Subject: A delivery robot for old town centres

Hello,

We are a start-up that delivers parcels where vans are no longer let in. We need a six-wheeled delivery robot that drives itself on pavements and cycle lanes. We want ten a year, and the first two must be serving real customers this autumn.

It carries four of our open containers, 400 x 300 x 120 mm, up to 40 kg each and 100 kg in all. A recipient takes the parcel out of its container from the kerb side, which here in Ireland is the robot's left, often through a 1 m gap between parked cars. They must not reach the other parcels or carry off the container. For wheelchair users the container's floor must be 430 to 540 mm above the road. No powered door may press on anyone with more than 150 N.

Fully loaded, it should reach 18 km/h, climb a 10% ramp and a 40 mm kerb lip, and turn round in a 5.5 m street. It works 5 hours on a charge, mostly at walking pace, in any rain. Our chargers are 48 V. If it dies, two people must be able to free it, get the parcels out and roll it away, so we want 200 kg or less when empty. It rides in our vans with its doors shut, in a space 2.0 m long, 1.25 m wide and 1.15 m high.

We supply a 22-inch screen for each end (VESA 100), a 7-inch screen for the recipient, and four lidars, 78 mm across and 72 mm high with one M6 screw underneath. Together the lidars must see all round.

We can pay €45,000 for each robot, bought parts included, and €20,000 for all tooling. A sheet-metal and machine shop near us will build it. It has one welder, and steel moulds are out of the question.

Best regards

**Design reasoning**

**What the street does to a wheel**

I reckon with 230 kg empty, an estimate above the 200 kg asked, and 100 kg of parcels. The mean wheel load is 330 x 9.81 / 6 = 540 N. The worst is a rear wheel, if the rear pair takes two full containers: (230 / 6 + 40) x 9.81 = 770 N. For a kerb strike I take 2.5 times that, 1,925 N.

A 10% ramp needs 324 N, and rolling at 3% another 97 N, so 421 N in all. At a 40 mm lip, a wheel of 178 mm radius has its load 112 mm behind the edge. That takes 770 x 0.112 = 86 N m, partly from its own drive and partly from the push of the others.

**Turning six wheels in 5.5 m**

Skid steering needs no steering parts. With axles 497 mm apart, dragging the end wheels sideways takes 4 x 540 x 0.8 x 0.497 = 859 N m. With wheels 480 mm from the middle, each drive must then give 53 N m, over three times what it can hold. It loses.

Steering only the rear pair, 30° on the inner wheel and 20° on the outer, gives a circle of about 5.0 m over the lidars. Steering the front pair too would tighten it, but adds two steering heads that the target doesn't need. The price is that the four fixed tyres scrub a little in turns.

The kingpin stands 108 mm inboard of the tyre's middle. Turning a braked wheel takes 0.8 x 770 x 0.108 = 67 N m. Through the crank and track rod this is 49 N m at the servo when straight and 58 N m at the worse lock. The servo gives 50 N m continuously and 120 N m at peak.

**A drive inside each wheel**

Each hub holds a 500 W outer-rotor motor of 3.4 N m and a 5:1 planetary stage, which give 16 N m at the wheel and 50 N m at peak. Six wheels push with 6 x 16 / 0.178 = 539 N against the 421 N needed. A direct-drive motor would need nearly five times the torque in the same hub. At 300 rpm the robot does 20 km/h. A 9 N m power-off brake acts on each rotor, so the gears multiply it to 45 N m.

The axle is hardened 42CrMo4, hollow for the leads. The tyre is flat-free polyurethane between screwed rim rings, and comes off with the motor still shut.

**Arms that a kerb tries to twist**

Each wheel hangs on a 180 mm swing arm with a coil-over damper 100 mm from the pivot, so the damper sees 1.8 times the wheel's force. The tyre's middle stands 185 mm outboard of the arm's plate and the damper 43 mm inboard, so both twist it the same way. At a kerb strike that is 1,925 x (0.185 + 1.8 x 0.043) = 505 N m. Where the 9.53 mm plate is 75 mm wide, it means roughly 240 MPa of shear. S355 would yield, so the arms are 450 HB plate, preheated before the pivot tube and stud are welded in.

Fixed wheels travel 78 mm. Steered wheels have 50 mm, because at full lock their cowls lie under the body.

**One place to hand out four parcels**

Four lockers in a row need more than 1.2 m of doors, which a 1 m gap doesn't reach. Stacked two high, the upper floor would lie at least 430 + 120 mm up, above the 540 mm limit. So there is one door for recipients, 468 mm long, and a store that brings the right container to it.

A belt at 485 mm runs across the robot. Four shelves, at 540 and 733 mm, stand in two racks 450 mm before and behind it. A fork on a mast lifts a container, travels along the body and sets it down by sinking through a shelf's open middle. It passes 12 mm above the shelf lips and has 6 mm in the lanes.

The lift gives 600 N. It needs at most (40 + 8) x 9.81 = 471 N, even counting the whole carriage. Its Tr12 x 3 screw isn't safely self-locking, so the motor has a power-off brake.

A slotted wall behind the kerb-side door leaves a gate 318 mm wide. The addressed container fills it like a drawer, and a solenoid bolt hangs into the container. The opposite door is for staff.

**Doors that meet people**

Each door is a wing hinged under the roof. Its actuator cuts out at 180 N and acts at most 301 mm from the hinge, with the lower edge 664 mm away: 180 x 301 / 664 = 82 N there, and about 100 N with the door's weight. Nearer the hinge the lever is worse, so sensing edges along the sides and top stop a closing door.

**A barrel-shaped body without moulds**

At ten a year, injection moulds for shells this size would swallow the tooling money. Hand-laid laminate needs little tooling but many hours for each robot. The shells are ASA, 3 mm thick, formed over simple plugs, routed and painted. A whole white section would lock on its plug, because the body is widest at mid-height. So roof and flanks are formed apart and bonded.

Small double-curved pieces such as lidar arms and lamp bases are printed in PA12. Racks, deck, covers and guard are laser-cut aluminium, which needs no tools.

**Frame and bay**

Two pairs of 38.1 x 1.6 mm steel rails, joined by posts, form a closed bay between the wheels. The 16 kg battery lies low in its middle. To spare the one welder, the frame is mostly plain sawn tube with square ends. Seats for screwed parts are drilled through templates after welding, so weld distortion doesn't add up.

**Bought parts and cables**

Motors, gear sets, brakes, dampers, servos, rails, screws, actuators and nearly all electronics are bought. Only the small board for lamps, fans and sonars is our own. Power and the wheels' leads run along the left of the bay, other signals along the right. Wheel leads leave through glands, loop to the arm and enter the hollow axle. The lift's lead rolls in a chain beside the travel bed.

**Building and mending it**

The order is frame, arms, wheels, bay covers, loaded trays from below, deck, nose and tail, racks, travel bed, hoops, belt, mast, end hoods, guard, doors and roof strip. Each end hood is bonded in a jig and held by nine screws. Two deck hatches, ten screws each, reach fuses and computer with the robot on its wheels.

**Check against the brief**

- Four containers, 40 kg each, 100 kg in all: there are four places, and the lift bears it by the sum above. For the swing arms, fatigue at the welds under repeated kerb strikes has still to be worked out. The laden shelves, which sink an estimated 7 mm at the runners, where the fork has 11 mm, are to be tested.
- Hand-out through a 1 m gap: met, 468 mm door. Container held: to be tested with a hard pull, since the bolt dips only 7 mm below its rim and 2.5 mm of that is chamfer. Other parcels shut off: to be tested, since an arm might reach in through an open container that is pushed back. A deeper-reaching bolt and a barrier against the arm must be worked out before release.
- Floor height: met, 485 mm.
- Door force of 150 N: met at the lower edge, about 100 N. Missed near the hinge while a door opens, as no edge senses someone leaning on its outside. Pressure-sensing mats must cover each door's outside, also round the screen under its glass, out to 180 x 301 / 150 = 361 mm from the hinge, and stop it opening. Still to be worked out are a mat that follows the double-curved shoulder and senses through the glass, its lead over the hinge, and how soon it stops the door. While it closes, the sensing edges must stop it in time, to be tested.
- 18 km/h: met, 20 km/h. Ramp: met, 539 N against 421 N.
- 40 mm lip: with two wheels at it, the other four must push with 2 x (86 - 50) / 0.138 = 522 N and give up to 4 x 50 / 0.178 = 1,124 N, so the drives suffice, and the wheel discs clear the road by 58 mm. The ride over it is to be tested.
- 5.5 m street: 5.0 m by geometry, to be tested because the fixed tyres skid.
- 5 hours: 2.5 kWh allows 500 W. Electronics and brakes take about 310 W, which leaves enough for some 1.5 m/s on the flat. Ramps, stops and the battery's ageing come on top, and I must still add them up for a real round. To be tested.
- Rain: to be tested.
- 48 V: the battery is, but its end-of-charge voltage and socket must match your chargers, so please send me their data.
- Dead robot: a key switch with its own small battery frees the wheels' brakes, or draws the bolts and opens the doors. Lifting the parcels off the racks and rolling it by hand, with the steering still braked, are to be tested.
- 200 kg: missed, estimated at 230 kg. The six driven wheels with their arms are about 90 kg of it. Taking 30 kg off means a lighter frame, arms and hubs, at a cost not yet worked out. Or would 230 kg do, if two people can roll it?
- Van space: met, 1,742 x 1,196 x 1,025 mm.
- Screen and lidar mounts: met, but the end windows' round upper corners hide the upper corners of the 22-inch pictures, and a camera hides part of the front one's lower edge. Window and camera must change, unless you can spare those parts of the picture. All-round view: to be tested. With the lidars 422 mm from the middle, the cowls would hide part of each one's view along the sides, low down beside the middle wheels. So they stand 1,108 / 2 - 422 = 132 mm further out, in line with the wheel discs, which makes the robot 1.2 m wide, still within the van's 1.25 m. They are its widest points, so a knock on their arms is to be tested too.
- €45,000 and €20,000: not costed, for which I need priced offers. Formed shells, tool-free sheet parts, plain tube and bought drives serve them.
- First two in service this autumn: not shown. Delivery times, building hours and the self-driving software need a plan.

With the doors shut, stop buttons on the traffic side alone would leave none within reach of the kerb, so each of the four flanks has one. Two weak spots stay open. An outer steered wheel forced to 30° would brush the body at full bump, so the control must hold it to 20°, a limit that isn't in the model yet. At full bump, leaning under load, a middle cowl passes the door by only an estimated 7 mm; if tolerances can use that up, its bump travel must shrink.

The model that follows doesn't have the door mats, the deeper-reaching bolt or the barrier against the arm yet, and I can't release it until they are in it. The weight waits for your answer.

design.py (build123d, millimetres) builds the pieces and their assembly, and ends with product, the parts list, where each made piece names the folder of its shop programs. Its other words: bodies: what moves as one, the first standing still; joins: how the copies of a body hold; joints: a tree, each at 0 in the pose drawn; stops: copies that meet at the end of a range; loops: pins that close a linkage; couples: gears, screws, belts and cables; rolls: how it runs on the floor; springs: their two ends; cables: drawn only; order: each copy with the way it comes from, and how far; show: about six seconds of the product at work; along: threaded on before the wire is fixed; carries: the load of its use; yearly: how many are made in a year; spec: the ratings, loads, sizes and flows of such a product; drives: what moves each axis; tools: tool points with their payload; tolerances: datums, sizes and fits that matter, by piece. Part 1 of 6:

FILE: design.py
import math
from collections import defaultdict
from functools import cache
from itertools import pairwise

from build123d import *


# ---------------------------------------------------------------- main sizes
# The front is toward -x. Pieces of one end or side are drawn at +x and -y, and turned for the other.
AXLE_PITCH = 497
AXLE_Z = 178  # the tyre's radius
TRACK = 480  # middle plane to the middle of a tyre
SILL = 414  # lower edge of the body
DECK_Z = 410  # underside of the deck

# ---------------------------------------------------------------- stock and holes
COVER_T, SKIRT_T, SHEET, BRACKET_T = 1.52, 1.9, 2.28, 3.04
PLATE_5, PLATE_6, PLATE_8, PLATE_10, PLATE_19 = 4.76, 6.35, 7.94, 9.53, 19.05
RAIL, TUBE, TUBE_WALL, TUBE_R, BAR, BAR_HOLE = 38.1, 25.4, 1.6, 3, 22.225, 22.5
CROSS_WALL = 2
PITCH = {3: 0.5, 4: 0.7, 5: 0.8, 6: 1, 8: 1.25, 12: 1.75}
CORE = {3: 2.5, 4: 3.3, 5: 4.2, 6: 5, 8: 6.8, 12: 10.2}
CLEAR = {3: 3.4, 4: 4.5, 5: 5.5, 6: 6.6, 8: 9}
WIDE = {4: 5, 5: 6.5}  # holes over the frame's rivet nuts, whose seats are jig drilled after welding
CLINCH_NUTS = {4: (5.4, 7.9, 2), 6: (8.7, 11, 4)}  # thread: hole, body, height

# ---------------------------------------------------------------- skin
WALL, PANEL_WALL, PAD_T = 3, 3, 4
BOND, BED, BEAD_W = 0.18, 2, 20  # a film of cement under small parts; a bed of polyurethane under the white panels, and the width of its beads
# Rows: x, half width, lowest, widest and highest z, fullness above and below.
BODY = (
    (-570, 438, 262, 719, 983, 3.15, 3.05),
    (-480, 447, 222, 720, 994, 3.05, 2.6),
    (-380, 453, 207, 720, 1004, 3, 2.5),
    (-260, 457, 204, 720, 1013, 3, 2.5),
    (-130, 460, 204, 720, 1018, 3, 2.5),
    (0, 461, 204, 720, 1020, 3, 2.5),
    (130, 460, 204, 720, 1018, 3, 2.5),
    (260, 457, 204, 720, 1013, 3, 2.5),
    (380, 453, 207, 720, 1004, 3, 2.5),
    (480, 447, 222, 720, 994, 3.05, 2.6),
    (570, 438, 262, 719, 983, 3.15, 3.05),
    (650, 427, 314, 716, 970, 3.3, 3.7),
    (712, 415, 356, 713, 957, 3.5, 4.3),
    (758, 403, 388, 710, 946, 3.7, 4.8),
    (790, 391, 422, 708, 938, 3.9, 5),
    (811, 379, 460, 708, 932, 4, 5.2),
    (823, 366, 500, 708, 925, 4.1, 5.4),
    (827, 353, 534, 707, 917, 4.1, 5.8),  # crest of the rim round the window
    (824, 341, 560, 706, 909, 4, 6.6),
    (816, 332, 576, 704, 902, 3.8, 7.4),
    (809, 328, 582, 703, 899, 3.75, 7.7),
    (803, 325, 586, 702, 897, 3.7, 8),  # floor of the window's recess
)
NOSE = (
    (625, 359, 126, 330, 620, 4, 6),
    (665, 356, 129, 330, 610, 4, 6),
    (700, 350, 133, 330, 590, 4, 6),
    (728, 339, 138, 325, 560, 4, 6),
    (748, 322, 144, 320, 515, 4.2, 6),
    (762, 302, 151, 310, 460, 4.6, 6),
    (773, 285, 159, 295, 400, 5, 6),
    (785, 273, 169, 280, 358, 5.6, 6.2),
    (800, 266, 181, 268, 336, 6.5, 6.8),
    (816, 261, 196, 260, 324, 7.5, 7.5),  # face of the hood behind the bumper
)
RING_POINTS, WAIST_Z = 64, 720
DOOR_X, SECTION_X, CAP_X, SEAM_X, CHEEK_X = 234, 243, 455, 481, 733
DOOR_Y, DOOR_GAP, SEAM_GAP, SILL_R = 139, 6, 2, 10
ROOF_Y = 98  # leaves a finger's 25 to a door's top edge all through its swing
EAR_Z, KNEE_Z, CHEEK_R, CHEEK_TURN = 903, 742, 32, 10
TONGUE = ((SEAM_X, 366, 25), (684, 244, 80), (712, 110, 300))  # a white roof's end in plan: x, y, radius
WINDOW_X, PANE, PANE_GAP, WINDOW_LEDGE = BODY[-1][0], 3, 2, 16
LENS_Y, LENS_Z, LENS_D = 109, 919, 28
SLOT_W, SLOT_H, SLOT_Z = 150, 14, 908
ANTENNA_AT, ANTENNA_TILT, ANTENNA_HOLE = (738, 0, 951), 13.5, 12
LAMP_TOP, LAMP_TILT, LAMP_D, LAMP_LID, LAMP_BAND, LAMP_HOLE = (584, -386, 947), 40, 96, 6, 20, 10
SCREEN_AT, SCREEN_TILT = (0, -366, 956), 34  # the small screen on the door's shoulder
GLASS_W, GLASS_H = 293, 108
BEZEL_RIM, BEZEL_FOOT = 18, 4.5
SMALL_W, SMALL_H, SMALL_DEPTH, DOOR_TILT = 156, 76, 12, 66  # opening for a 7 inch screen, seen square to the door's chord
NOSE_X, NOSE_TOP, HOOD_X = 662, 408, NOSE[-1][0]
TAIL_X = 712  # the tail starts behind the sweep of the steered wheels
CHIN_SCREW, SKIRT_STAY = (676, 205), (636, 190)  # x and z of the screws before and behind the seam of nose and skirt
BUMPER_W, BUMPER_H, BUMPER_Z, BUMPER_X, BUMPER_CROWN, BUMPER_GAP = 498, 95, 254, 860, 11, 6
BUMPER_SCREWS = [(y, z) for y in (-150, 150) for z in (-16, 16)]
LIDAR_AT, LIDAR_TURN, LIDAR_D, LIDAR_H = (823, -554, 359), -72, 78, 72  # in line with the wheel discs, to look along the sides past the cowls
LIDAR_ARM_L, LIDAR_ARM_W, LIDAR_ARM_H, LIDAR_BAND, LIDAR_THROAT = 300, 88, 82, 38, 76
LIDAR_FOOT_L, LIDAR_FOOT_SCREWS, SONAR_X = 112, ((-98, -33), (-98, 33)), -96
CORNER_Y, CORNER_Z = 284, 316  # the lidar arms take the upper corners of nose and tail
CHIN_SEAM, CORNER_GAP, CORNER_SCREWS = 1.5, 0.5, ((297, 326), (331, 326), (331, 372))  # y and z
COWL_R, COWL_HALF, COWL_RISE, DISC_R = 198, 71, 24, 144
COWL_SLOT, COWL_HOLE, COWL_SCREWS = 58, 7.5, ((56, -60), (68, 121), (-68, 121), (-56, -60))  # about the axle
SKIRT_Y, SKIRT_KNEE, SKIRT_LIP, SKIRT_FLANGE, SKIRT_END = 356, 172, 28, 28, 708
NOTCH_R, ARCH_HALF, ARCH_Z, ARCH_R = 120, 231, 380, 130
SKIRT_SCREWS = [(x, SKIRT_Y - 19) for x in (-630, -410, -180, 180, 410, 630)]
CONTROLS = {"Isolator": (-AXLE_PITCH / 2, 350), "Release switch": (-AXLE_PITCH / 2, 290), "Charge socket": (AXLE_PITCH / 2, 350)}  # on the far skirt, midway between two wheels
PANEL_HOLE, FLANK_STOP, BUTTON_SEAL = 22.5, (360, WAIST_Z), 1.3  # a stop button on each flank, and its squeezed seal

# ---------------------------------------------------------------- frame
FRAME_X, RAIL_Y, CROSS_Y, END_Y = 712, 195, 320, 322
UPPER_Z, END_X = DECK_Z - TUBE - RAIL / 2, FRAME_X - TUBE / 2
POST_X, POST_L, POST_Z = (-END_X, -245, 245, END_X), UPPER_Z - AXLE_Z - RAIL, (UPPER_Z + AXLE_Z) / 2
RAIL_L = 2 * (FRAME_X - SHEET)  # between its end caps
CROSS_X = (95, 350, 550)
MIDDLE_Y, INNER_Y, OUTER_Y = 90, 240, 286  # rivet nuts in the cross members
COVER_SCREW_Z, END_SCREWS, COVER_H = 50, (-140, 0, 140), 141
END_COVER_Y, GASKET_GAP, SQUEEZE = 199, 2, 1
GLANDS, GLAND_Z, CONTROL_LEADS = (-540, 60, 475, 515), 305, (-285, 205)
RIVET_NUTS, RIVET_NUT_GRIP = {4: (6, 7, 10), 5: (7, 8, 11)}, 4  # thread: body, countersunk head, length; the plain length under the head
FAN_Z, FAN_W, FAN_PITCH, END_LEAD_Y = 332, 80, 71.5, 100
BRACKET_H, BRACKET_Y = 60, 204
BELLY_Z = AXLE_Z - RAIL / 2  # top of the trays that shut the bay from below
END_CROSS_Z, DRAIN_D = BELLY_Z + TUBE / 2, 5
TRAY_SEAMS, STRAP_W = (-171, 301), 30
TRAYS = dict(zip(("Front tray", "Battery tray", "Rear tray"), pairwise((-FRAME_X, *TRAY_SEAMS, FRAME_X))))
BELLY_SCREWS = (-660, -440, -210, -120, 65, 250, 350, 505, 660)
DECK_TOP = DECK_Z + SHEET
DECK_EDGE = ((0, 400), (380, 394), (650, 374), (712, 352), (745, 322), (768, 280))  # x, half width
DECK_LEADS, LEAD_HOLE = ((-630, -130), (630, 130), (-170, -140), (170, -140), (630, -130)), 28
PARCEL_SENSOR_AT, SONAR_HOLE = (-122, -105), 18.3
HATCH_W, HATCH_L, HATCH_LAP = 140, 290, 16
HATCH_SCREWS = [(s * x, t * y) for x, y in ((50, (HATCH_L + HATCH_LAP) / 2), ((HATCH_W + HATCH_LAP) / 2, 100)) for s in (-1, 1) for t in (-1, 1)] + [(s * (HATCH_W + HATCH_LAP) / 2, 0) for s in (-1, 1)]
DECK_DRAINS, DECK_DRAIN_D, DECK_LAP = ((220, 263), (650, 305)), 8, 5  # drains outboard of the bay; the lap of the seals on the deck's edge

# ---------------------------------------------------------------- suspension
ARM_L, ARM_Y, DROOP, BUMP = 180, 300, 9, 16
STEERED_BUMP = 7  # at full lock a steered cowl lies under the body
MIDDLE_DROOP, MIDDLE_BUMP = 14, 11  # a middle cowl rises beside the door, and leans toward it under load
MIDDLE_LOOP = 30  # its leads bow out further, for the longer droop
DAMPERS = {"front": ("Damper", DROOP, BUMP), "middle": ("Middle damper", MIDDLE_DROOP, MIDDLE_BUMP), "rear": ("Steered damper", DROOP, STEERED_BUMP)}
STATIONS = {"front": (-AXLE_PITCH, -1), "middle": (0, 1), "rear": (AXLE_PITCH, 1)}  # axle, and the way its arm points
SIDES = {"left": -1, "right": 1}
PIVOT_X = [x - lead * ARM_L for x, lead in STATIONS.values()]
STATION_SCREWS, STATION_BORE = [(x, y) for x in (-24, 24) for y in (-42.5, 42.5)], 46
LUG_DOWELS = (-10, 10)
DOWEL_D, DOWEL_SLIP, DOWEL_DEPTH, DOWEL_ZONE = 6, 6.03, 13, 0.05  # the hole that a dowel is pressed in, the one that it slips into, and their zone of position
PIVOT_D, PIVOT_TUBE_D, BUSH_D, BUSH_L, BUSH_FLANGE, BUSH_FLANGE_D = 25, 38.1, 28, 20, 1.5, 32
SOCKET_D, SOCKET_WALL, SOCKET_END, SET_SCREW_Y = 31.75, 3.5, 218, 168  # the tube across the frame that holds two pivot pins
JOURNAL_D, SHANK_D, SHANK_L, COLLAR_T, GROOVE_D, GROOVE_W = PIVOT_D - 0.06, PIVOT_D + 0.04, 58, 4, 19, 6.3
FLOAT, PIVOT_FLOAT = 0.25, 0.1  # end float on each side, of a door and of an arm
PIVOT_START, PIVOT_END, PIVOT_THREAD = SOCKET_END + COLLAR_T + PIVOT_FLOAT, ARM_Y + 6, 22
PIVOT_TUBE_L = PIVOT_END - PIVOT_FLOAT - PIVOT_START - 2 * BUSH_FLANGE
JOURNAL_L = PIVOT_END - SOCKET_END - COLLAR_T
PIVOT_PIN = ((0, -COLLAR_T - SHANK_L), (SHANK_D / 2, -COLLAR_T - SHANK_L, -1), (SHANK_D / 2, -COLLAR_T), (PIVOT_TUBE_D / 2, -COLLAR_T, -0.5), (PIVOT_TUBE_D / 2, 0, -0.5), (JOURNAL_D / 2, 0), (JOURNAL_D / 2, JOURNAL_L, -0.5), (0, JOURNAL_L))
GROOVE_Z = SET_SCREW_Y - SOCKET_END - COLLAR_T
DAMPER_AT, DAMPER_Y, DAMPER_L, EYE_W, DAMPER_PIN, PIN_D = 100, 252, UPPER_Z - AXLE_Z, 25, 12, 10
DAMPER_X = [x - lead * (ARM_L - DAMPER_AT) for x, lead in STATIONS.values()]
SPRING_D, SPRING_WIRE, MIDDLE_WIRE, STEERED_WIRE, SPRING_L, SPRING_Z = 44.5, 6.35, 5.6, 8, 125, 30
DAMPER_TOP, DAMPER_CAP, PISTON_H = 104, 6, 12
DAMPER_POST_L, DAMPER_STUD_L = DAMPER_Y - EYE_W / 2 - RAIL_Y + RAIL / 2, ARM_Y - DAMPER_Y - EYE_W / 2
DAMPER_TRAVEL = {a: math.dist((0, DAMPER_L), (DAMPER_AT * (math.cos(math.radians(a)) - 1), DAMPER_AT * math.sin(math.radians(a)))) - DAMPER_L for _, droop, bump in DAMPERS.values() for a in (bump, -droop)}

# ---------------------------------------------------------------- wheel drive
# Along the axle, z runs outboard from the middle of the tyre. Profiles are (radius, z); a third number below 0 is a chamfer.
SEAT_R, FLANGE_R, HUB_HALF, HUB_BORE_R, TYRE_HALF = 101.5, 113, 40, 91, 55
RIM_HALF, RIM_RING_R, RIM_THREAD = HUB_HALF + 5, 89, 14
WELL_R, WELL_Z, TYRE_SEAT_R = 94, (-18, 26), 99.4
TREAD_COUNT, TREAD_DEPTH, TREAD_GROOVE, TREAD_ROWS, SHOULDER_R = 36, 6, 4.5, (-55, -33, -11, 11, 33, 55), 144
PLATE_Z, NUT_Z, AXLE_END, AXLE_FLATS, DOWEL_X = WALL - COWL_HALF, -128, -153, 16.2, 18
SHOULDER_Z = PLATE_Z + PLATE_5
SEAL_Z, INNER_BEARING_Z, COLLAR_Z, ROTOR_BEARING_Z, OUTER_BEARING_Z = -62.5, -55, -30, 7, 47
OUTER_SHOULDER_Z, ROTOR_SEAT = OUTER_BEARING_Z - 0.2, 25  # the hub's end float; h5, a push fit for the standing ring of the rotor's bearing
STATOR_Z, STATOR_END, WEB_Z, BELL_Z, SUN_Z, GEAR_Z, PLANET_HUB_Z = -20, 0, -17, 4, 19, 25, 35
SHIM_T, SHIM_D, CLIP_T, CLIP_GROOVE_D, CLIP_GROOVE_W = 0.5, 31, 1.2, 23.9, 1.3  # a pack of shims on each side of that ring, and a circlip DIN 471 25 x 1.2
CLIP_TOP, SEAT_END = SUN_Z + SHIM_T + CLIP_T, SUN_Z + 4
KEY_W, KEY_L, KEY_SINK, PLANET_FLATS, LEAD_D, WEB_LEAD_R = 6, 12, 3.5, 21, 10, 30
KEYWAY_W = KEY_W - 0.03  # P9
GROUND_FLATS, FLAT_BAND = PLANET_FLATS - 0.08, 0.015  # the axle between the planet carrier's flats, and how far each of its faces may stray
KEY_Z, KEY_TOP, RELIEF_R = (COLLAR_Z + WEB_Z) / 2, 15.3, 6.9
COVER_SCREW_R, RING_SCREW_R, SUN_SCREW_R, BRAKE_SCREW_R, WEB_T, WHEEL_RATIO = 96.25, 80, 30, 32, 6, 5
O_RING_R, O_RING_Z, O_RING_W = 89.4, -36.3, 2.7  # groove for a cord of 2
BRAKE_D, BRAKE_GAP, BRAKE_SPRING_T, ARMATURE_Z, RIVET_RELIEF = 76, 0.3, 0.4, BELL_Z - 5, 7
ARMATURE_TURN, GAUGE_HOLE = 30, 4  # from the sun gear's screws to the armature's; a dial gauge reads the armature's jump through the bell
ENCODER_LEAD, ENCODER_HOLE = (14, 39.5), 3
FINE_PITCH, AXLE_NUT_FLATS, AXLE_NUT_L, AXLE_NUT_THREAD = 1.5, 23.812, 70, 26
AXLE = ((0, AXLE_END), (8, AXLE_END, -1.2), (8, NUT_Z - 1), (RELIEF_R, NUT_Z - 1), (RELIEF_R, NUT_Z + 2), (9.99, NUT_Z + 2, -0.5), (9.99, SHOULDER_Z), (12.5, SHOULDER_Z, -0.5), (12.5, -HUB_HALF), (15.875, -HUB_HALF), (15.875, COLLAR_Z), (ROTOR_SEAT / 2, COLLAR_Z), (ROTOR_SEAT / 2, SEAT_END - 0.5), (12, SEAT_END), (12, OUTER_SHOULDER_Z, -0.4), (10, OUTER_SHOULDER_Z), (10, 61, -0.5), (0, 61))
HUB_SHELL = ((HUB_BORE_R, -HUB_HALF, -1), (SEAT_R, -HUB_HALF, -1), (SEAT_R, RIM_HALF, -1), (40, RIM_HALF), (29, 56), (29, 66, -1), (0, 66), (0, 62.5), (20, 62.5), (20, 61), (23.49, 61), (23.49, HUB_HALF, -0.5), (HUB_BORE_R, HUB_HALF))
HUB_COVER = ((21, SEAL_Z, -0.5), (32, SEAL_Z, -1), (32, -53), (40, -RIM_HALF), (SEAT_R, -RIM_HALF, -1), (SEAT_R, -HUB_HALF, -1), (90.97, -HUB_HALF), (90.97, -33, -0.8), (86, -33), (86, -HUB_HALF), (25.99, -HUB_HALF, -0.5), (25.99, INNER_BEARING_Z), (21, INNER_BEARING_Z))
STATOR_CARRIER = ((12.52, COLLAR_Z, -0.5), (20, COLLAR_Z, -0.5), (20, WEB_Z - WEB_T), (48, WEB_Z - WEB_T), (48, STATOR_Z), (44.97, STATOR_Z), (44.97, STATOR_END, -0.5), (39, STATOR_END), (39, WEB_Z), (12.52, WEB_Z, -0.5))
ROTOR_BELL = ((77.03, STATOR_Z - 1, -0.5), (80, STATOR_Z - 1), (80, 8, -0.5), (36, 8), (36, SUN_Z, -0.5), (23.49, SUN_Z, -0.5), (23.49, ROTOR_BEARING_Z), (21, ROTOR_BEARING_Z), (21, BELL_Z), (73, BELL_Z), (73, STATOR_END), (77.03, STATOR_END))
AXLE_SPACER = ((12.55, WEB_Z, -0.4), (15.5, WEB_Z, -0.4), (15.5, ROTOR_BEARING_Z - SHIM_T, -0.4), (12.55, ROTOR_BEARING_Z - SHIM_T, -0.4))
STATION_Z, STATION_T = ARM_Y - TRACK, 16
CARRIER = ((20, STATION_Z - 4), (STATION_BORE / 2, STATION_Z - 4, -0.5), (STATION_BORE / 2, STATION_Z), (57, STATION_Z, -1), (57, STATION_Z + STATION_T, -1), (32, STATION_Z + STATION_T), (26, STATION_Z + STATION_T + 6), (26, PLATE_Z, -0.5), (10.01, PLATE_Z, -0.5), (10.01, NUT_Z), (20, NUT_Z))

# ---------------------------------------------------------------- steering
# In plan about the kingpin: x to the rear, y inboard.
KINGPIN_Y, LOCK, KNUCKLE_HALF, KNUCKLE_W, STEER_ARM, STEER_ARM_HALF = 372, 30, 24, 50, 68, 10
KNUCKLE_NOSE, KNUCKLE_BACK, LUG_FOOT = KINGPIN_Y - TRACK - PLATE_Z, KINGPIN_Y - TRACK - NUT_Z, KINGPIN_Y - ARM_Y
LUG_BORE, LUG_SEAT = 32, 39.98  # the seat is N7 for a bearing 6203
LUG_Z, LUG_R, LUG_HALF, KINGPIN_D = STATION_SCREWS[1][1] - PLATE_19 / 2, 27, 36, 17
KINGPIN = ((0, 12), (8.52, 12, -0.6), (8.52, KNUCKLE_HALF), (BAR / 2, KNUCKLE_HALF), (BAR / 2, LUG_Z), (8.5, LUG_Z), (8.5, LUG_Z + 12, -0.6), (0, LUG_Z + 12))
CRANK_L, TRACK_ROD_L, ROD_EYE_W = 50, 100, 12
SERVO_AT, SERVO_D, SERVO_H, SERVO_NOSE, SERVO_SCREW_R = (STEER_ARM + CRANK_L, TRACK_ROD_L), 90, 72, 60, 38
OUTPUT_D, OUTPUT_PILOT, OUTPUT_SCREW_R = 50, 16, 19  # the servo's output flange

# ---------------------------------------------------------------- body frame and doors
HOOP_X, HOOP_DEPTH, HOOP_SCREWS = SECTION_X - PLATE_8 / 2, 32, (366, 386)
HINGE, DOOR_OPEN, NECK_R, NECK_W, NECK_ANGLE = (-85, 992), 60, 80, 22, 245
ACTUATOR_FOOT, ACTUATOR_HEAD, ACTUATOR_D, ACTUATOR_STROKE = (-385, 452), (-370, 895), 36, 300
ACTUATOR_L, ACTUATOR_PIN = math.dist(ACTUATOR_FOOT, ACTUATOR_HEAD), 30
ACTUATOR_X = HOOP_X - ACTUATOR_PIN + ROD_EYE_W / 2
ACTUATOR_TRAVEL = ((Vector(ACTUATOR_HEAD) - Vector(HINGE)).rotate(Axis.Z, -DOOR_OPEN) + Vector(HINGE) - Vector(ACTUATOR_FOOT)).length - ACTUATOR_L  # its end stops the open door
RIB_X, RIB_DEPTH, RIB_FOOT = ACTUATOR_X + ROD_EYE_W / 2 - ACTUATOR_PIN, 24, SILL + 16  # a rib's outer face
STAY_AT, STAY_L = (-416, 830), 2 * (RIB_X - PLATE_6)
HINGE_BUSH_D, HINGE_FLANGE, BOSS_D, SPACER_BORE = 12, 1, 19.05, 10.1
BOSS_L, SPACER_L = HOOP_X - RIB_X - HINGE_FLANGE - FLOAT, ACTUATOR_PIN - ROD_EYE_W - FLOAT
RIDGE_Y, RIDGE_Z, RIDGE_SCREWS = 58, 982, (990, 1003)
SEAL_W, SEAL_DEPTH, SEAL_BULB, SEAL_LIP, SEAL_SQUEEZE, GUTTER = 10, 14, 5, 7, 2, 6  # hollow seals and edges are drawn solid and unsqueezed
EDGE_W, EDGE_CLEAR = 14, 3  # sensing edges: nothing touches them when a door is shut
SEAL_X = HOOP_X - SEAL_W  # a door seal's inner face
EDGE_X = SEAL_X - EDGE_CLEAR - EDGE_W
HOOP_STOP, DOOR_SWITCH, DOOR_SWITCH_GAP, FLAG_H = (390, 640), (385, 466), 2, 5.3
LOCK_L, LOCK_W, LOCK_H, LOCK_FOOT, BOLT_Z, BOLT_D, BOLT_STROKE = 64, 32, 34, 3, 22, 10, 16  # solenoid bolts
LOCK_SCREWS = ((6 - LOCK_L, -11), (-12, 11))
LOCK_X, LOCK_Y = RIB_X - PLATE_6 - 2.5, 375
CLEAT_HOLE, CLEAT_L, CLEAT_R, CLEAT_W, BULKHEAD_GAP = 7.5, 24, 34, 42, 3
CLEAT_SCREWS = {"Low cleat": (-424, 540), "Seam cleat": (-402, 890), "Top cleat": (0, 993), "Cap cleat": (-386, 557), "Brow cleat": (-90, 928)}  # y and z
BIG_SCREEN, BIG_SCREEN_Z, VESA = (510, 300, 38), 738, 100  # 22 inches, VESA 100
ON_BULKHEAD = ("Cap cleat", "Brow cleat")
SCREEN_HATCH, SCREEN_BAR_W, SCREEN_BAR_Z, SCREEN_BAR_WINDOWS = (572, 900), 140, (422, 930), (495, 624, 738, 852)
SCREEN_BAR_SCREWS = [(y, z) for y in (-45, 45) for z in (432, 558, 918)]
SIDE_CAMERA_AT, FRONT_CAMERA_Z, CAMERA_TILT, CAMERA_RISE, CAMERA_WINDOW = (-300, -374), 622, 20, 9, (82, 16)
CAMERA_L, CAMERA_H, CAMERA_SCREWS, CRADLE_T = 90, 25, ((-22.5, 0), (22.5, 0)), 3

# ---------------------------------------------------------------- parcel system
# Parcels ride in the operator's Euro containers. The belt draws one in between two guides, past a sensor, and stops by its encoder.
# The fork lifts it over a shelf's lips, sinks through the shelf's open middle, and comes back in the lane under that shelf.
TOTE_W, TOTE_L, TOTE_H, TOTE_Y, TOTE_PLAY, LANE = 300, 400, 120, 15, 5, 6
OVER_LIP = 12  # the fork's clearance over a shelf's lips; 40 kg take 5 of it
BELT_TOP, BELT_T, BELT_W, ROLLER_D, ROLLER_Y = 485, 2, 150, 50, (-370, 150)
ROLLER_Z, BELT_FRAME_HALF, FOOT_W, TONGUE_FLATS = BELT_TOP - BELT_T - ROLLER_D / 2, 80, 28, 13.5
NIP_GAP, NIP_Z, NIP_EAR = 3.5, (DECK_TOP + 13, ROLLER_Z - 4), 12  # the drum's guard stands over the sill seal and under the drum's lead
BELT_SCREWS = [(s * CROSS_X[0], y) for s in (-1, 1) for y in (-MIDDLE_Y, MIDDLE_Y)]
FENCE_Y, FENCE_L, WING_L, WING_FLARE, WING_Z = -(INNER_Y + OUTER_Y) / 2, 74, 52, 18, (BELT_TOP - 20, BELT_TOP + 30)
FENCE_SCREWS = [(CROSS_X[0], y - FENCE_Y) for y in (-OUTER_Y, -INNER_Y)]
TINE, TINE_X, TINE_TIP = 19.05, 100, -160
TINE_Z = BELT_TOP - 6 - TINE / 2
RACK_X, RACK_T, RACK_HALF, RACK_BACK, RACK_LAP, RACK_TOE = (CROSS_X[1] + CROSS_X[2]) / 2, 1.9, TOTE_W / 2 + TOTE_PLAY, -310, 30, 130
COMB_T, COMB_BEND, COMB_WINDOWS, COMB_TAB, COMB_HEEL = BRACKET_T, 4, ((448, 500), (565, 695)), 50, 16  # a rack's sides, whose arms carry the shelves
BACK_RAIL, RIVET_GRIP = 24, RACK_T + COMB_T
SHELF_DEPTH, SHELF_LIP, RUNNER_W, SHELF_WINDOW = 24, 12, 38, (200, 40)
RUNNER_WEB = 19  # a laden runner twists, and its inner web must stay out of the lane
SHELF_RISE = round(TINE + 2 * LANE + SHELF_DEPTH)  # from what the fork passes over to the shelf above it
SHELF_Z = [BELT_TOP + SHELF_RISE + k * (SHELF_LIP + OVER_LIP - LANE + TOTE_H + SHELF_RISE) for k in range(2)]
SHELF_ROOT, SHELF_END = TOTE_Y - TOTE_L / 2 - TOTE_PLAY, TOTE_Y + TOTE_L / 2 + TOTE_PLAY
RIVET_Y, RIVET_DROP, RIVET_HOLE, BACK_RIVET_Z = (-255, -205, 0, 195), 14, 5.3, (440, 510, 600, 695)
GUIDE_W, GUIDE_H, GUIDE_PITCH, BLOCK_L, BLOCK_W, BLOCK_SCREWS = 15, 28, 60, 61, 34, 26  # HGR15 rail and HGH15 block
GUIDE_SEAT = GUIDE_W - 5.3  # floor of its counterbores
TRAVEL, TRAVEL_Y, TRAVEL_GAUGE, TRAVEL_RAIL_L, TRAVEL_BLOCKS, TRAVEL_LEAD = RACK_X, 263, 96, 1100, 100, 10
TRAVEL_OVERRUN, LIFT_OVERRUN, LIFT_UNDER = 15, 10, 8  # from the working positions to the end stops; the limit switches trip half way
BED_X, BED_W, BED_SLOT, BED_SHIM = 565, 122, 68, 1.5
BED_TOP = DECK_TOP + BED_SHIM + PLATE_8
TRAVEL_SCREW_Z, TRAVEL_NUT_L, TRAVEL_NUT_SCREWS = BED_TOP + GUIDE_H / 2, 70, 28
SUPPORT_X = TRAVEL + TRAVEL_OVERRUN + TRAVEL_NUT_L / 2
SUPPORT_SCREWS = [(SUPPORT_X + 12, y) for y in (-11, 11)]
CARRIAGE_Z, CARRIAGE_T = BED_TOP + GUIDE_H, 8
MAST_Y, MAST_DEPTH, MAST_FOOT = 271, 50.8, CARRIAGE_Z + CARRIAGE_T
LIFT = round(SHELF_Z[-1] + SHELF_LIP + OVER_LIP - TINE_Z + TINE / 2) + LIFT_OVERRUN
LIFT_LEAD, LIFT_BLOCK_Z, LIFT_RAIL_L, LIFT_RAIL_Z = 3, (502, 566), 445, 684
FORK_Y, FORK_TOP = MAST_Y - GUIDE_H, 596  # back of the fork's plate
MAST_TOP = LIFT_RAIL_Z + LIFT_RAIL_L / 2 + 1.5
LIFT_SCREW_AT, LIFT_NUT_Z, LIFT_NUT_H, LIFT_NUT_SCREWS, NEMA_23 = (52, FORK_Y + 36), LIFT_BLOCK_Z[0], 36, [(x, z) for x in (-8, 8) for z in (-12, 12)], 47.14
MOTOR_SHELF_Z, LIFT_MOTOR_L = LIFT_NUT_Z + LIFT_NUT_H / 2 + LIFT, 98
TINE_L = FORK_Y - PLATE_10 - TINE_TIP
# Recipients use the left door only; the right one is the operator's. A guard shuts the store off from the left doorway, but for a gate over the belt.
# Whenever that door is open to a recipient, a container fills the gate like a drawer, and a bolt that hangs into it keeps it from being pulled out or pushed through.
GUARD_Y, GUARD_TOP, GUARD_LIP, GUARD_FLANGE = -235, 972, 52, 34
GATE_HALF, GATE_TOP, LINTEL = RACK_HALF + 4, BELT_TOP + TOTE_H + TOTE_PLAY, 18
GUARD_SCREWS = [(s * (HOOP_X - GUARD_FLANGE + 11), z) for s in (-1, 1) for z in (440, 630, 790, 945)]
WING_SCREWS = ((-364, 445), (-428, 590), (-433, 770), (-312, 953))
WING_NOTCHES = (  # inner edge, bottom, top, corner radius
    (17 - HOOP_STOP[0], HOOP_STOP[1] - 18, HOOP_STOP[1] + 18, 17),
    (13 - DOOR_SWITCH[0], ACTUATOR_FOOT[1] - 13, DOOR_SWITCH[1] + 13, 7),
    (11 + ACTUATOR_HEAD[0], ACTUATOR_HEAD[1] - 11, ACTUATOR_HEAD[1] + 11, 10),
)

# ---------------------------------------------------------------- electrics on the trays
# Name: what is bought, length, width, height, grams, and each place (x, y, turn).
UNITS = {
    "Battery": ("lithium-ion battery 48 V 2.5 kWh with fuse, protection board, thermistors and precharge", 430, 300, 150, 16000, [(65, 0, 0)]),
    "Rescue battery": ("lithium iron phosphate battery 24 V 60 Wh with fuse, protection board, thermistor, charger and switched outputs", 110, 60, 70, 650, [(600, 115, 0)]),
    "Fuse box": ("fuse and distribution box 58 V, main fuse 100 A, 8 fused ways", 120, 60, 40, 300, [(400, -30, 0)]),
    "Contactor": ("contactor 48 V 150 A with mirror contact, coil 24 V", 60, 50, 58, 350, [(372, -125, 0), (452, -125, 0)]),
    "Precharge unit": ("precharge relay 48 V with resistor 22 ohm 50 W, coil 24 V", 70, 40, 30, 120, [(385, 45, 0)]),
    "Wheel driver": ("dual brushless driver 48 V, 2 x 15 A and 40 A at peak, with brake outputs, brake release input, safe torque off and CAN", 140, 70, 32, 420, [(-450, 130, 0), (-248, -90, 90), (450, 130, 0)]),
    "Converter 24 V": ("DC converter 48 V to 24 V 500 W", 150, 90, 50, 850, [(592, -115, 0)]),
    "Converter 12 V": ("DC converter 48 V to 12 V 300 W", 150, 90, 38, 600, [(592, 5, 0)]),
    "Computer": ("industrial computer 12 V 65 W, fanless, with Ethernet switch", 210, 140, 60, 1900, [(-450, -98, 0)]),
    "Router": ("cellular router 12 V 8 W, several SIM cards, with radio stop receiver", 110, 90, 40, 400, [(-620, -118, 0)]),
    "Safety controller": ("modular two-channel safety controller 24 V 7 W, 40 inputs, 12 safe outputs", 150, 70, 90, 620, [(-606, 125, 0)]),
    "Navigation unit": ("inertial unit with satellite receiver 12 V 2 W", 60, 60, 25, 120, [(-620, 30, 0)]),
    "Locker controller": ("five-axis motor controller 24 V, 2 x 15 A and 3 x 6 A, with two brake outputs, five lock outputs, door release input, safe torque off and CAN", 130, 70, 32, 400, [(-248, 98, 90)]),
}
BOARD_AT, BOARD_L, BOARD_W, BOARD_T, BOARD_RISE = (-470, 32), 120, 80, 1.6, 12
BOARD_SCREWS = [(x * (BOARD_L / 2 - 5), y * (BOARD_W / 2 - 5)) for x in (-1, 1) for y in (-1, 1)]
BOARD_PLUGS = {  # the middle of each socket
    "supply": [(-43, 32)],
    "bus": [(-43 + 13 * k, -33) for k in range(3)],
    "lamps": [(-4 + 15 * k, 33) for k in range(4)],
    "sonars": [(2 + 13 * k, -33) for k in range(4)],
    "fans": [(-30 + 11 * k, 33) for k in range(2)],
}
SCANNER_X, SCANNER_Z, SCANNER_W, SCANNER_SCREWS = 759, 227, 56, ((-22, -22), (22, 22))  # in the nose, under a tab of the bumper bracket

HOME, TURNED, FLIPPED = Location(), Rot(0, 0, 180), Rot(180, 0, 0)
ENDS = (HOME, TURNED)
LOW = (Align.CENTER, Align.CENTER, Align.MIN)
CORNER = (Align.MIN, Align.MIN, Align.MIN)
CUT, KEEP = Mode.SUBTRACT, Mode.INTERSECT
FAR = 2000
LAMP_PLANES = [Plane(Pos(LAMP_TOP[0], s * LAMP_TOP[1], LAMP_TOP[2]) * Rot(s * LAMP_TILT, 0, 0)) for s in (1, -1)]
ANTENNA_PLANE = Plane(Pos(ANTENNA_AT) * Rot(0, ANTENNA_TILT, 0))
SCREEN_PLANE = Plane(Pos(SCREEN_AT) * Rot(SCREEN_TILT, 0, 0))
DOOR_PLANE = Plane(Pos(SCREEN_AT) * Rot(DOOR_TILT, 0, 0))
LOCK_PLACES = [Pos(s * LOCK_X, -LOCK_Y, DECK_TOP) * turn for s, turn in zip((1, -1), ENDS)]
GATE_LOCK = Plane((0, GUARD_Y, GATE_TOP + 4), x_dir=(0, 0, -1), z_dir=(0, 1, 0)).location
LIDAR_PLACES = [Pos(LIDAR_AT[0], s * LIDAR_AT[1], LIDAR_AT[2]) * Rot(0, 0, s * LIDAR_TURN) for s in (1, -1)]


# ---------------------------------------------------------------- features
def block(x0, x1, y0, y1, z0, z1, mode=Mode.ADD):
    """A box between two faces on each axis."""
    with Locations((min(x0, x1), min(y0, y1), min(z0, z1))):
        return Box(abs(x1 - x0), abs(y1 - y0), abs(z1 - z0), align=CORNER, mode=mode)


def rod(d, z0, z1, mode=Mode.ADD):
    """A cylinder along z between two faces."""
    with Locations((0, 0, min(z0, z1))):
        return Cylinder(d / 2, abs(z1 - z0), align=LOW, mode=mode)


def rounded(corners):
    """For each corner (u, v): where its edge arrives, the middle of its arc, and where the next edge leaves.
    A third number is the corner's radius, or below 0 its chamfer."""
    points, stops = [Vector(c[:2]) for c in corners], []
    for k, (point, corner) in enumerate(zip(points, corners)):
        back, on = (points[k - 1] - point).normalized(), (points[(k + 1) % len(points)] - point).normalized()
        size, half = corner[2] if len(corner) > 2 else 0, math.radians(back.get_angle(on)) / 2
        reach = size / math.tan(half) if size > 0 else -size
        middle = point + (back + on).normalized() * (size / math.sin(half) - size) if size > 0 else None
        stops.append((point + back * reach, middle, point + on * reach))
    return stops


def face_through(stops):
    edges = []
    for (start, middle, end), following in zip(stops, [*stops[1:], stops[0]]):
        if (end - start).length > 1e-6:
            edges.append(Edge.make_line(start, end) if middle is None else Edge.make_three_point_arc(start, middle, end))
        if (following[0] - end).length > 1e-6:
            edges.append(Edge.make_line(end, following[0]))
    face = Face(Wire(edges))
    return face if face.normal_at().Z > 0 else -face


def outline(*corners):
    """A face through corners, which may be rounded or chamfered."""
    return face_through(rounded(corners))


def around(*circles):
    """A face stretched counter-clockwise round circles (u, v, radius); a radius below 0 is hollow."""
    normals = [math.atan2(b[1] - a[1], b[0] - a[0]) - math.acos((a[2] - b[2]) / math.dist(a[:2], b[:2])) for a, b in zip(circles, [*circles[1:], circles[0]])]
    stops = []
    for k, (u, v, r) in enumerate(circles):
        turn = (normals[k] - normals[k - 1]) % math.tau - math.tau * (r < 0)
        stops.append([Vector(u + r * math.cos(a), v + r * math.sin(a)) for a in (normals[k - 1], normals[k - 1] + turn / 2, normals[k])])
    return face_through(stops)


def bent(thickness, *corners, radius=None):
    """The section of a sheet that lies left of a line through corners, bent at a radius of one thickness or at the one given."""
    points, near, far, radius = [Vector(c) for c in corners], [], [], radius or thickness
    ways = [(b - a).normalized() for a, b in zip(points, points[1:])]
    for point, before, after in zip(points, [ways[0], *ways], [*ways, ways[-1]]):
        turn = before.cross(after).Z
        inner = point + Vector(-before.Y - after.Y, before.X + after.X) * (thickness / (1 + before.dot(after)))
        near.append((point.X, point.Y, radius + thickness if turn > 1e-6 else radius * (turn < -1e-6)))
        far.append((inner.X, inner.Y, radius + thickness if turn < -1e-6 else radius * (turn > 1e-6)))
    return outline(*near, *far[::-1])


def both_hands(*corners):
    """Corners of the +u half, and their mirror images."""
    return [*corners, *[(-c[0], *c[1:]) for c in corners[::-1]]]


def turned(*profile, mode=Mode.ADD):
    """A profile (radius, z) revolved about z."""
    return add(Solid.revolve(Plane.XZ * outline(*profile), 360, Axis.Z), mode=mode)


def sleeve(bore, outside, z0, z1, edge=0):
    """The profile of a ring, with chamfered edges."""
    return [(bore / 2, z0, -edge), (outside / 2, z0, -edge), (outside / 2, z1, -edge), (bore / 2, z1, -edge)]


def drilled(d, depth):
    """A blind hole down z that ends in the drill's point."""
    turned((0, 0), (d / 2, 0), (d / 2, -depth), (0, -depth - 0.3 * d), mode=CUT)


def tapped(d, depth):
    """A blind thread down z, drilled three pitches deeper."""
    rod(d, 0, -depth, CUT)
    drilled(CORE[d], depth + 3 * PITCH[d])


def holes(d, *places):
    """Round holes in a sketch."""
    with Locations(*places):
        Circle(d / 2, mode=CUT)


def polar(radius, count, start=0):
    return [(radius * math.cos(a), radius * math.sin(a)) for a in (math.radians(start + 360 * k / count) for k in range(count))]


def square(side):
    return [(x * side / 2, y * side / 2) for x in (-1, 1) for y in (-1, 1)]


def facing(point, z, x=None):
    """A place at a point, with its z along a direction."""
    return (Plane(origin=point, x_dir=x, z_dir=z) if x else Plane(origin=point, z_dir=z)).location


def double_d(d, flats):
    """A round with two flats, square to x."""
    return Face(Wire.make_circle(d / 2)) & Face.make_rect(flats, 2 * d)


def tube_solid(w, h, wall, length):
    """A rectangular tube along z, about its middle."""
    ring_of = lambda inset: outline(*[(x * (w / 2 - inset), y * (h / 2 - inset), TUBE_R - inset) for x, y in ((1, 1), (-1, 1), (-1, -1), (1, -1))])
    return Solid.extrude(Pos(0, 0, -length / 2) * (ring_of(0) - ring_of(wall)), (0, 0, length))


def turned_piece(*profile):
    with BuildPart() as piece:
        turned(*profile)
    return piece.part


# ---------------------------------------------------------------- skin
def arcs(points):
    """A chain of arcs through every three points; a line where they are in line."""
    edges = []
    for k in range(0, len(points) - 2, 2):
        a, b, c = (Vector(p) for p in points[k : k + 3])
        straight = (b - a).cross((c - a).normalized()).length < 0.08
        edges.append(Edge.make_line(a, c) if straight else Edge.make_three_point_arc(a, b, c))
    return edges


def ring(x, half, low, mid, high, n_top, n_low, count=RING_POINTS):
    """Points round one row, from the middle of its underside."""
    points = []
    for k in range(count):
        across, up = math.sin(math.tau * k / count), -math.cos(math.tau * k / count)
        n, reach = (n_top, high - mid) if up >= 0 else (n_low, mid - low)
        r = (abs(across) ** n + abs(up) ** n) ** (-1 / n)
        points.append(Vector(x, half * r * across, mid + reach * r * up))
    return points


def closed_spline(points, joints=(11, 27, 37, 53)):
    """A smooth closed curve through the points of a ring, as two flanks, a roof and a floor."""
    at = lambda k: points[k % len(points)]
    way = lambda k: (at(k + 1) - at(k - 1)) * (2 / 3) - (at(k + 2) - at(k - 2)) / 12
    spans = zip(joints, (*joints[1:], joints[0] + len(points)))
    return Wire([Edge.make_spline([at(k) for k in range(a, b + 1)], [way(a), way(b)], parameters=list(range(b - a + 1)), scale=False) for a, b in spans])


@cache
def skin(rows, grow=0):
    """The solid lofted through rows, with its surface moved outward by grow."""
    rings, wires = [ring(*row) for row in rows], []
    for i, points in enumerate(rings):
        moved = []
        for k, point in enumerate(points):
            round_it = (points[(k + 1) % len(points)] - points[k - 1]).normalized()
            before, after = point - rings[max(i - 1, 0)][k], rings[min(i + 1, len(rows) - 1)][k] - point
            normal = round_it.cross(before * after.length**2 + after * before.length**2 if 0 < i < len(rows) - 1 else before + after).normalized()
            if i in (0, len(rows) - 1):  # the end rows stay flat
                step = grow * (i > 0)
                across = Vector(0, normal.Y, normal.Z)
                moved.append(point + Vector(step, 0, 0) + across * ((grow - step * normal.X) / across.length**2))
            else:
                moved.append(point + normal * grow)
        wires.append(closed_spline(moved))
    return Solid.make_loft(wires)


def shell(rows, inner, outer, room):
    """The wall between two offsets of a skin, as far as it lies in room."""
    return (skin(rows, outer) & room) - skin(rows, inner)


def panel(room):
    """A white panel: it lies on the surface of the caps, a bed of adhesive away."""
    return shell(BODY, BED, BED + PANEL_WALL, room)


@cache
def on_side(rows, grow, x, z, side=-1):
    """A place on one side of a skin, with its z outward."""
    hits = skin(rows, grow).find_intersection_points(Axis((x, 0, z), (0, 1, 0)))
    return facing(*max(hits, key=lambda hit: side * hit[0].Y))


def room(x0, x1, y0, y1, z0, z1):
    return Solid.make_box(x1 - x0, y1 - y0, z1 - z0, Plane((x0, y0, z0)))


def window_outline(inset):
    """The recess's floor less a border, in y and z."""
    x, half, low, mid, high, *fullness = BODY[-1]
    points = [(p.Y, p.Z) for p in ring(x, half - inset, low + inset, mid, high - inset, *fullness, count=56)]
    return Face(Wire(arcs(points[1:] + points[:2])))


def roof_outline():
    side = [(SECTION_X, TRACK), (SEAM_X, TRACK), *TONGUE]
    return outline(*side, *[(c[0], -c[1], *c[2:]) for c in side[::-1]])


def cheek_outline():
    x = SEAM_X + SEAM_GAP
    return outline((x, SILL), (CHEEK_X, SILL), (CHEEK_X, KNEE_Z, 70), (x, EAR_Z, 4))


def cheek_corner():
    """What is cut off a cheek's lower corner, seen square to its lower edge."""
    plane = Plane(Pos(CHEEK_X, -376, SILL - 0.5) * Rot(0, 0, CHEEK_TURN) * Rot(90, 0, 0))
    return plane * outline((-60, 0), (0, 0, CHEEK_R), (0, CHEEK_R + 10), (20, CHEEK_R + 10), (20, -20), (-60, -20))


def cowl_outline():
    """Side view of a cowl about its middle: scooped out in front of and behind the disc, and slotted for the carrier."""
    half = ((COWL_SLOT / 2, -COWL_RISE + 8), (COWL_SLOT / 2, -122), (90, -122, 100), (168, -22, 60), (COWL_R + 14, -16), (COWL_R + 14, COWL_R + 14))
    return outline((-COWL_SLOT / 2, 14, 24), (COWL_SLOT / 2, 14, 24), *half[1:], *[(-c[0], *c[1:]) for c in half[:0:-1]])


@cache
def cap_blank():
    with BuildPart() as cap:
        add(shell(BODY, -WALL, 0, room(CAP_X, FAR, -FAR, FAR, SILL, FAR)))
        with BuildSketch(Plane.YZ.offset(WINDOW_X - 10)):
            add(window_outline(WINDOW_LEDGE))
            with Locations((LENS_Y, LENS_Z)):
                Circle(LENS_D / 2)
        extrude(amount=50, mode=CUT)
        with Locations(*LAMP_PLANES):
            Hole(LAMP_HOLE / 2, 70)  # lamp's lead
    return cap.part


def make_front_cap():
    with BuildPart() as cap:
        add(cap_blank())
        with BuildSketch(Plane.YZ.offset(WINDOW_X - 10)):
            with Locations((0, SLOT_Z)):
                SlotOverall(SLOT_W, SLOT_H)
        extrude(amount=50, mode=CUT)
    return cap.part


def make_rear_cap():
    with BuildPart() as cap:
        add(cap_blank())
        with Locations(ANTENNA_PLANE):
            Hole(ANTENNA_HOLE / 2, 20)
    return cap.part


def make_window():
    with BuildPart() as pane:
        with BuildSketch():
            add(window_outline(PANE_GAP))
        extrude(amount=PANE)
    return pane.part


def make_roof():
    """The top of a white section. A whole section would lock on its tool, so its flanks are bonded on in a filled seam"""
    with BuildPart() as roof:
        with BuildSketch(Plane.XY.offset(EAR_Z + BOND / 2)):
            add(roof_outline())
        add(panel(extrude(amount=200, mode=Mode.PRIVATE)))
    return roof.part


def flank_outline():
    return outline((SECTION_X, SILL, SILL_R), (SEAM_X, SILL), (SEAM_X, EAR_Z - BOND / 2), (SECTION_X, EAR_Z - BOND / 2))


@cache
def make_flank():
    with BuildPart() as flank:
        with BuildSketch(Plane.XZ):
            add(flank_outline())
        add(panel(extrude(amount=TRACK, mode=Mode.PRIVATE)))
        with Locations(stop_seat(-1)):
            rod(PANEL_HOLE, -10, 10, CUT)
    return flank.part


def make_mirrored_flank():
    return mirror(make_flank(), Plane.XZ)


def stop_seat(side):
    return on_side(BODY, BED + PANEL_WALL, *FLANK_STOP, side)


@cache
def make_cheek():
    with BuildPart() as cheek:
        with BuildSketch(Plane.XZ):
            add(cheek_outline())
        add(panel(extrude(amount=TRACK, mode=Mode.PRIVATE)))
        extrude(cheek_corner(), 50, both=True, mode=CUT)
    return cheek.part


def make_mirrored_cheek():
    return mirror(make_cheek(), Plane.XZ)


def make_hood_bed():
    """The beads of adhesive on a cap, under its lap with flanks and roof, and round the cheeks and the roof's end"""
    x, low, inset = CAP_X + 3, SILL + 6, 12
    tongue = [(x, TONGUE[0][1] - inset), *[(u - inset, v - inset, r) for u, v, r in TONGUE[1:]]]
    with BuildPart() as beads:
        block(x, x + BEAD_W, -TRACK, TRACK, low, FAR)
        with BuildSketch(Plane.XZ):
            add(outline((x, low), (CHEEK_X - inset, low, 40), (CHEEK_X - inset, KNEE_Z - inset, 60), (x, EAR_Z)))
            offset(amount=-BEAD_W, mode=CUT)
        extrude(amount=TRACK, both=True)
        with BuildSketch(Plane.XY.offset(EAR_Z + inset)):
            add(outline(*tongue, *[(c[0], -c[1], *c[2:]) for c in tongue[::-1]]))
            offset(amount=-BEAD_W, mode=CUT)
        extrude(amount=200)
    return shell(BODY, 0, BED, beads.part)


def cleat_x(name):
    return FRAME_X if name in ON_BULKHEAD else HOOP_X + PLATE_8


@cache
def make_cleat(name):
    """Bonded inside a hood with methacrylate adhesive, for the screw that draws it to a hoop or bulkhead. A seam cleat also backs the seam of roof and flank"""
    x, grow, screw = cleat_x(name), -WALL if name in ON_BULKHEAD else BED, CLEAT_SCREWS[name]
    ray = Axis((x, *screw), (0, screw[0], screw[1] - WAIST_Z))
    _, normal = min(skin(BODY, grow).find_intersection_points(ray), key=lambda hit: (hit[0] - ray.position).length)
    face = Plane(ray.position, x_dir=(0, normal.Y, normal.Z), z_dir=(1, 0, 0))
    with BuildPart() as cleat:
        with BuildSketch(face):
            add(around((0, 0, 10), (CLEAT_R + 2, 0, CLEAT_R)))
            Rectangle(FAR, CLEAT_W, mode=KEEP)
        extrude(amount=CLEAT_L)
        if name == "Seam cleat":
            strip = lambda back, half: face * room(-back, CLEAT_R, -half, half, 0, CAP_X - 2 - x)
            add([strip(CLEAT_R, CLEAT_W / 2) - skin(BODY, grow - WALL), strip(2, 4)])  # with a rib along it
        add(skin(BODY, grow - BOND), mode=KEEP)
        with Locations(facing((x, *screw), (1, 0, 0))):
            rod(6, 0, 12, CUT)  # for an insert M5
    return cleat.part


def make_mirrored_cleat(name):
    return mirror(make_cleat(name), Plane.XZ)


def door_outline():
    return outline(*both_hands((DOOR_X, SILL, SILL_R), (DOOR_X, FAR)))


@cache
def make_plain_door():
    with BuildPart() as door:
        with BuildSketch(Plane.XZ.offset(DOOR_Y)):
            add(door_outline())
        add(panel(extrude(amount=TRACK, mode=Mode.PRIVATE)))
    return door.part


def make_screen_door():
    with BuildPart() as door:
        add(make_plain_door())
        with BuildSketch(DOOR_PLANE):
            RectangleRounded(SMALL_W, SMALL_H, 6)
        extrude(amount=60, both=True, mode=CUT)
    return door.part


def make_roof_strip():
    return panel(room(SEAM_GAP / 2 - SECTION_X, SECTION_X - SEAM_GAP / 2, -ROOF_Y, ROOF_Y, 900, FAR))


def on_door(sketch, depth):
    """A pad that lies on the door's shoulder; its corners are flat underneath at that depth, to lie on the router."""
    base = BED + PANEL_WALL + BOND
    return shell(BODY, base, base + PAD_T, extrude(SCREEN_PLANE.offset(-depth) * sketch, 60))


def glass_outline():
    return RectangleRounded(GLASS_W, GLASS_H, 5)


def bezel_outline():
    return RectangleRounded(GLASS_W + 2 * BEZEL_RIM, GLASS_H + 2 * BEZEL_RIM, 12) - RectangleRounded(GLASS_W + 1, GLASS_H + 1, 5.5)


def make_bezel():
    return on_door(bezel_outline(), BEZEL_FOOT)


def make_screen_glass():
    return on_door(glass_outline(), 0)


def corner_outline(side, gap=0):
    """The upper corner of nose or tail on one side, in y and z."""
    y, z = side * (CORNER_Y + gap), CORNER_Z + gap
    return outline((y, z, 7), (side * 2 * TRACK, z), (side * 2 * TRACK, NOSE_TOP + 20), (y, NOSE_TOP + 20))


def chassis_end(start):
    with BuildPart() as blank:
        block(start, FAR, -FAR, FAR, 0, NOSE_TOP)
        with BuildSketch(Plane.YZ.offset(start)):
            add([corner_outline(side) for side in (1, -1)])
        extrude(amount=FAR, mode=CUT)
    with BuildPart() as end:
        add(shell(NOSE, -WALL, 0, blank.part))
        with Locations(Plane.YZ.offset(HOOD_X).location * Pos(0, BUMPER_Z)):
            Hole(6, 10)  # bumper's lead
            with Locations(*BUMPER_SCREWS):
                Hole(CLEAR[6] / 2, 10)
    return end.part


def scanner_opening():
    return Pos(SCANNER_X, 0) * RectangleRounded(SCANNER_W + 6, SCANNER_W + 6, 6)


def make_nose():
    opening = scanner_opening()
    with BuildPart() as nose:
        add(chassis_end(NOSE_X))
        extrude(opening, SCANNER_Z, mode=CUT)
        with Locations(*[on_side(NOSE, 0, *CHIN_SCREW, side) for side in (-1, 1)]):
            rod(CLEAR[5], -10, 10, CUT)
    return nose.part


@cache
def make_nose_side():
    """Fills the nose's side above its seam, laps down inside it, and ends in a boss behind the skirt."""
    seam, lap, low = CORNER_Z + CHIN_SEAM, TAIL_X - 12, SKIRT_KNEE + 6
    with BuildPart() as filler:
        add(shell(NOSE, -2 * WALL, 0, room(NOSE_X, TAIL_X - CORNER_GAP, -TRACK, 0, low, NOSE_TOP)))
        add(skin(NOSE, -WALL) & room(lap, FAR, -TRACK, 0, 0, FAR), mode=CUT)
        block(SKIRT_STAY[0] - 12, lap - 10, SKIRT_T - SKIRT_Y, 30 - SKIRT_Y, low, low + 40)
        add(room(NOSE_X - CORNER_GAP, FAR, -TRACK, 0, 0, seam) - skin(NOSE, -WALL - BOND), mode=CUT)
        with Locations(on_side(NOSE, 0, *CHIN_SCREW) * Pos(0, 0, -WALL), facing((SKIRT_STAY[0], SKIRT_T - SKIRT_Y, SKIRT_STAY[1]), (0, -1, 0))):
            rod(6, 0, -12, CUT)  # for inserts M5
    return filler.part


def make_mirrored_nose_side():
    return mirror(make_nose_side(), Plane.XZ)


def make_tail():
    return chassis_end(TAIL_X)


def bumper_form(inset, back=0):
    """The bumper as a solid with its face up: crowned along its length, with drafted sides."""
    depth = BUMPER_X - HOOD_X - BUMPER_GAP
    with BuildPart() as form:
        with BuildSketch(Plane.XY.offset(-back)):
            grow = 2 * (depth + back) * math.tan(math.radians(3)) - 2 * inset
            RectangleRounded(BUMPER_W + grow, BUMPER_H + grow, 12 + grow / 2)
        extrude(amount=back + depth + 2 * BUMPER_CROWN, taper=3)
        radius = (BUMPER_W / 2) ** 2 / (2 * BUMPER_CROWN)
        with Locations(Pos(0, 0, depth + BUMPER_CROWN - radius) * Rot(90, 0, 0)):
            Cylinder(radius - inset, 2 * BUMPER_H, mode=KEEP)
        fillet(form.faces().sort_by(Axis.Z)[-1].edges(), 7 - inset)
    return form.part


def make_bumper():
    with BuildPart() as bumper:
        add(bumper_form(0))
        add(bumper_form(WALL, 5), mode=CUT)
    return bumper.part
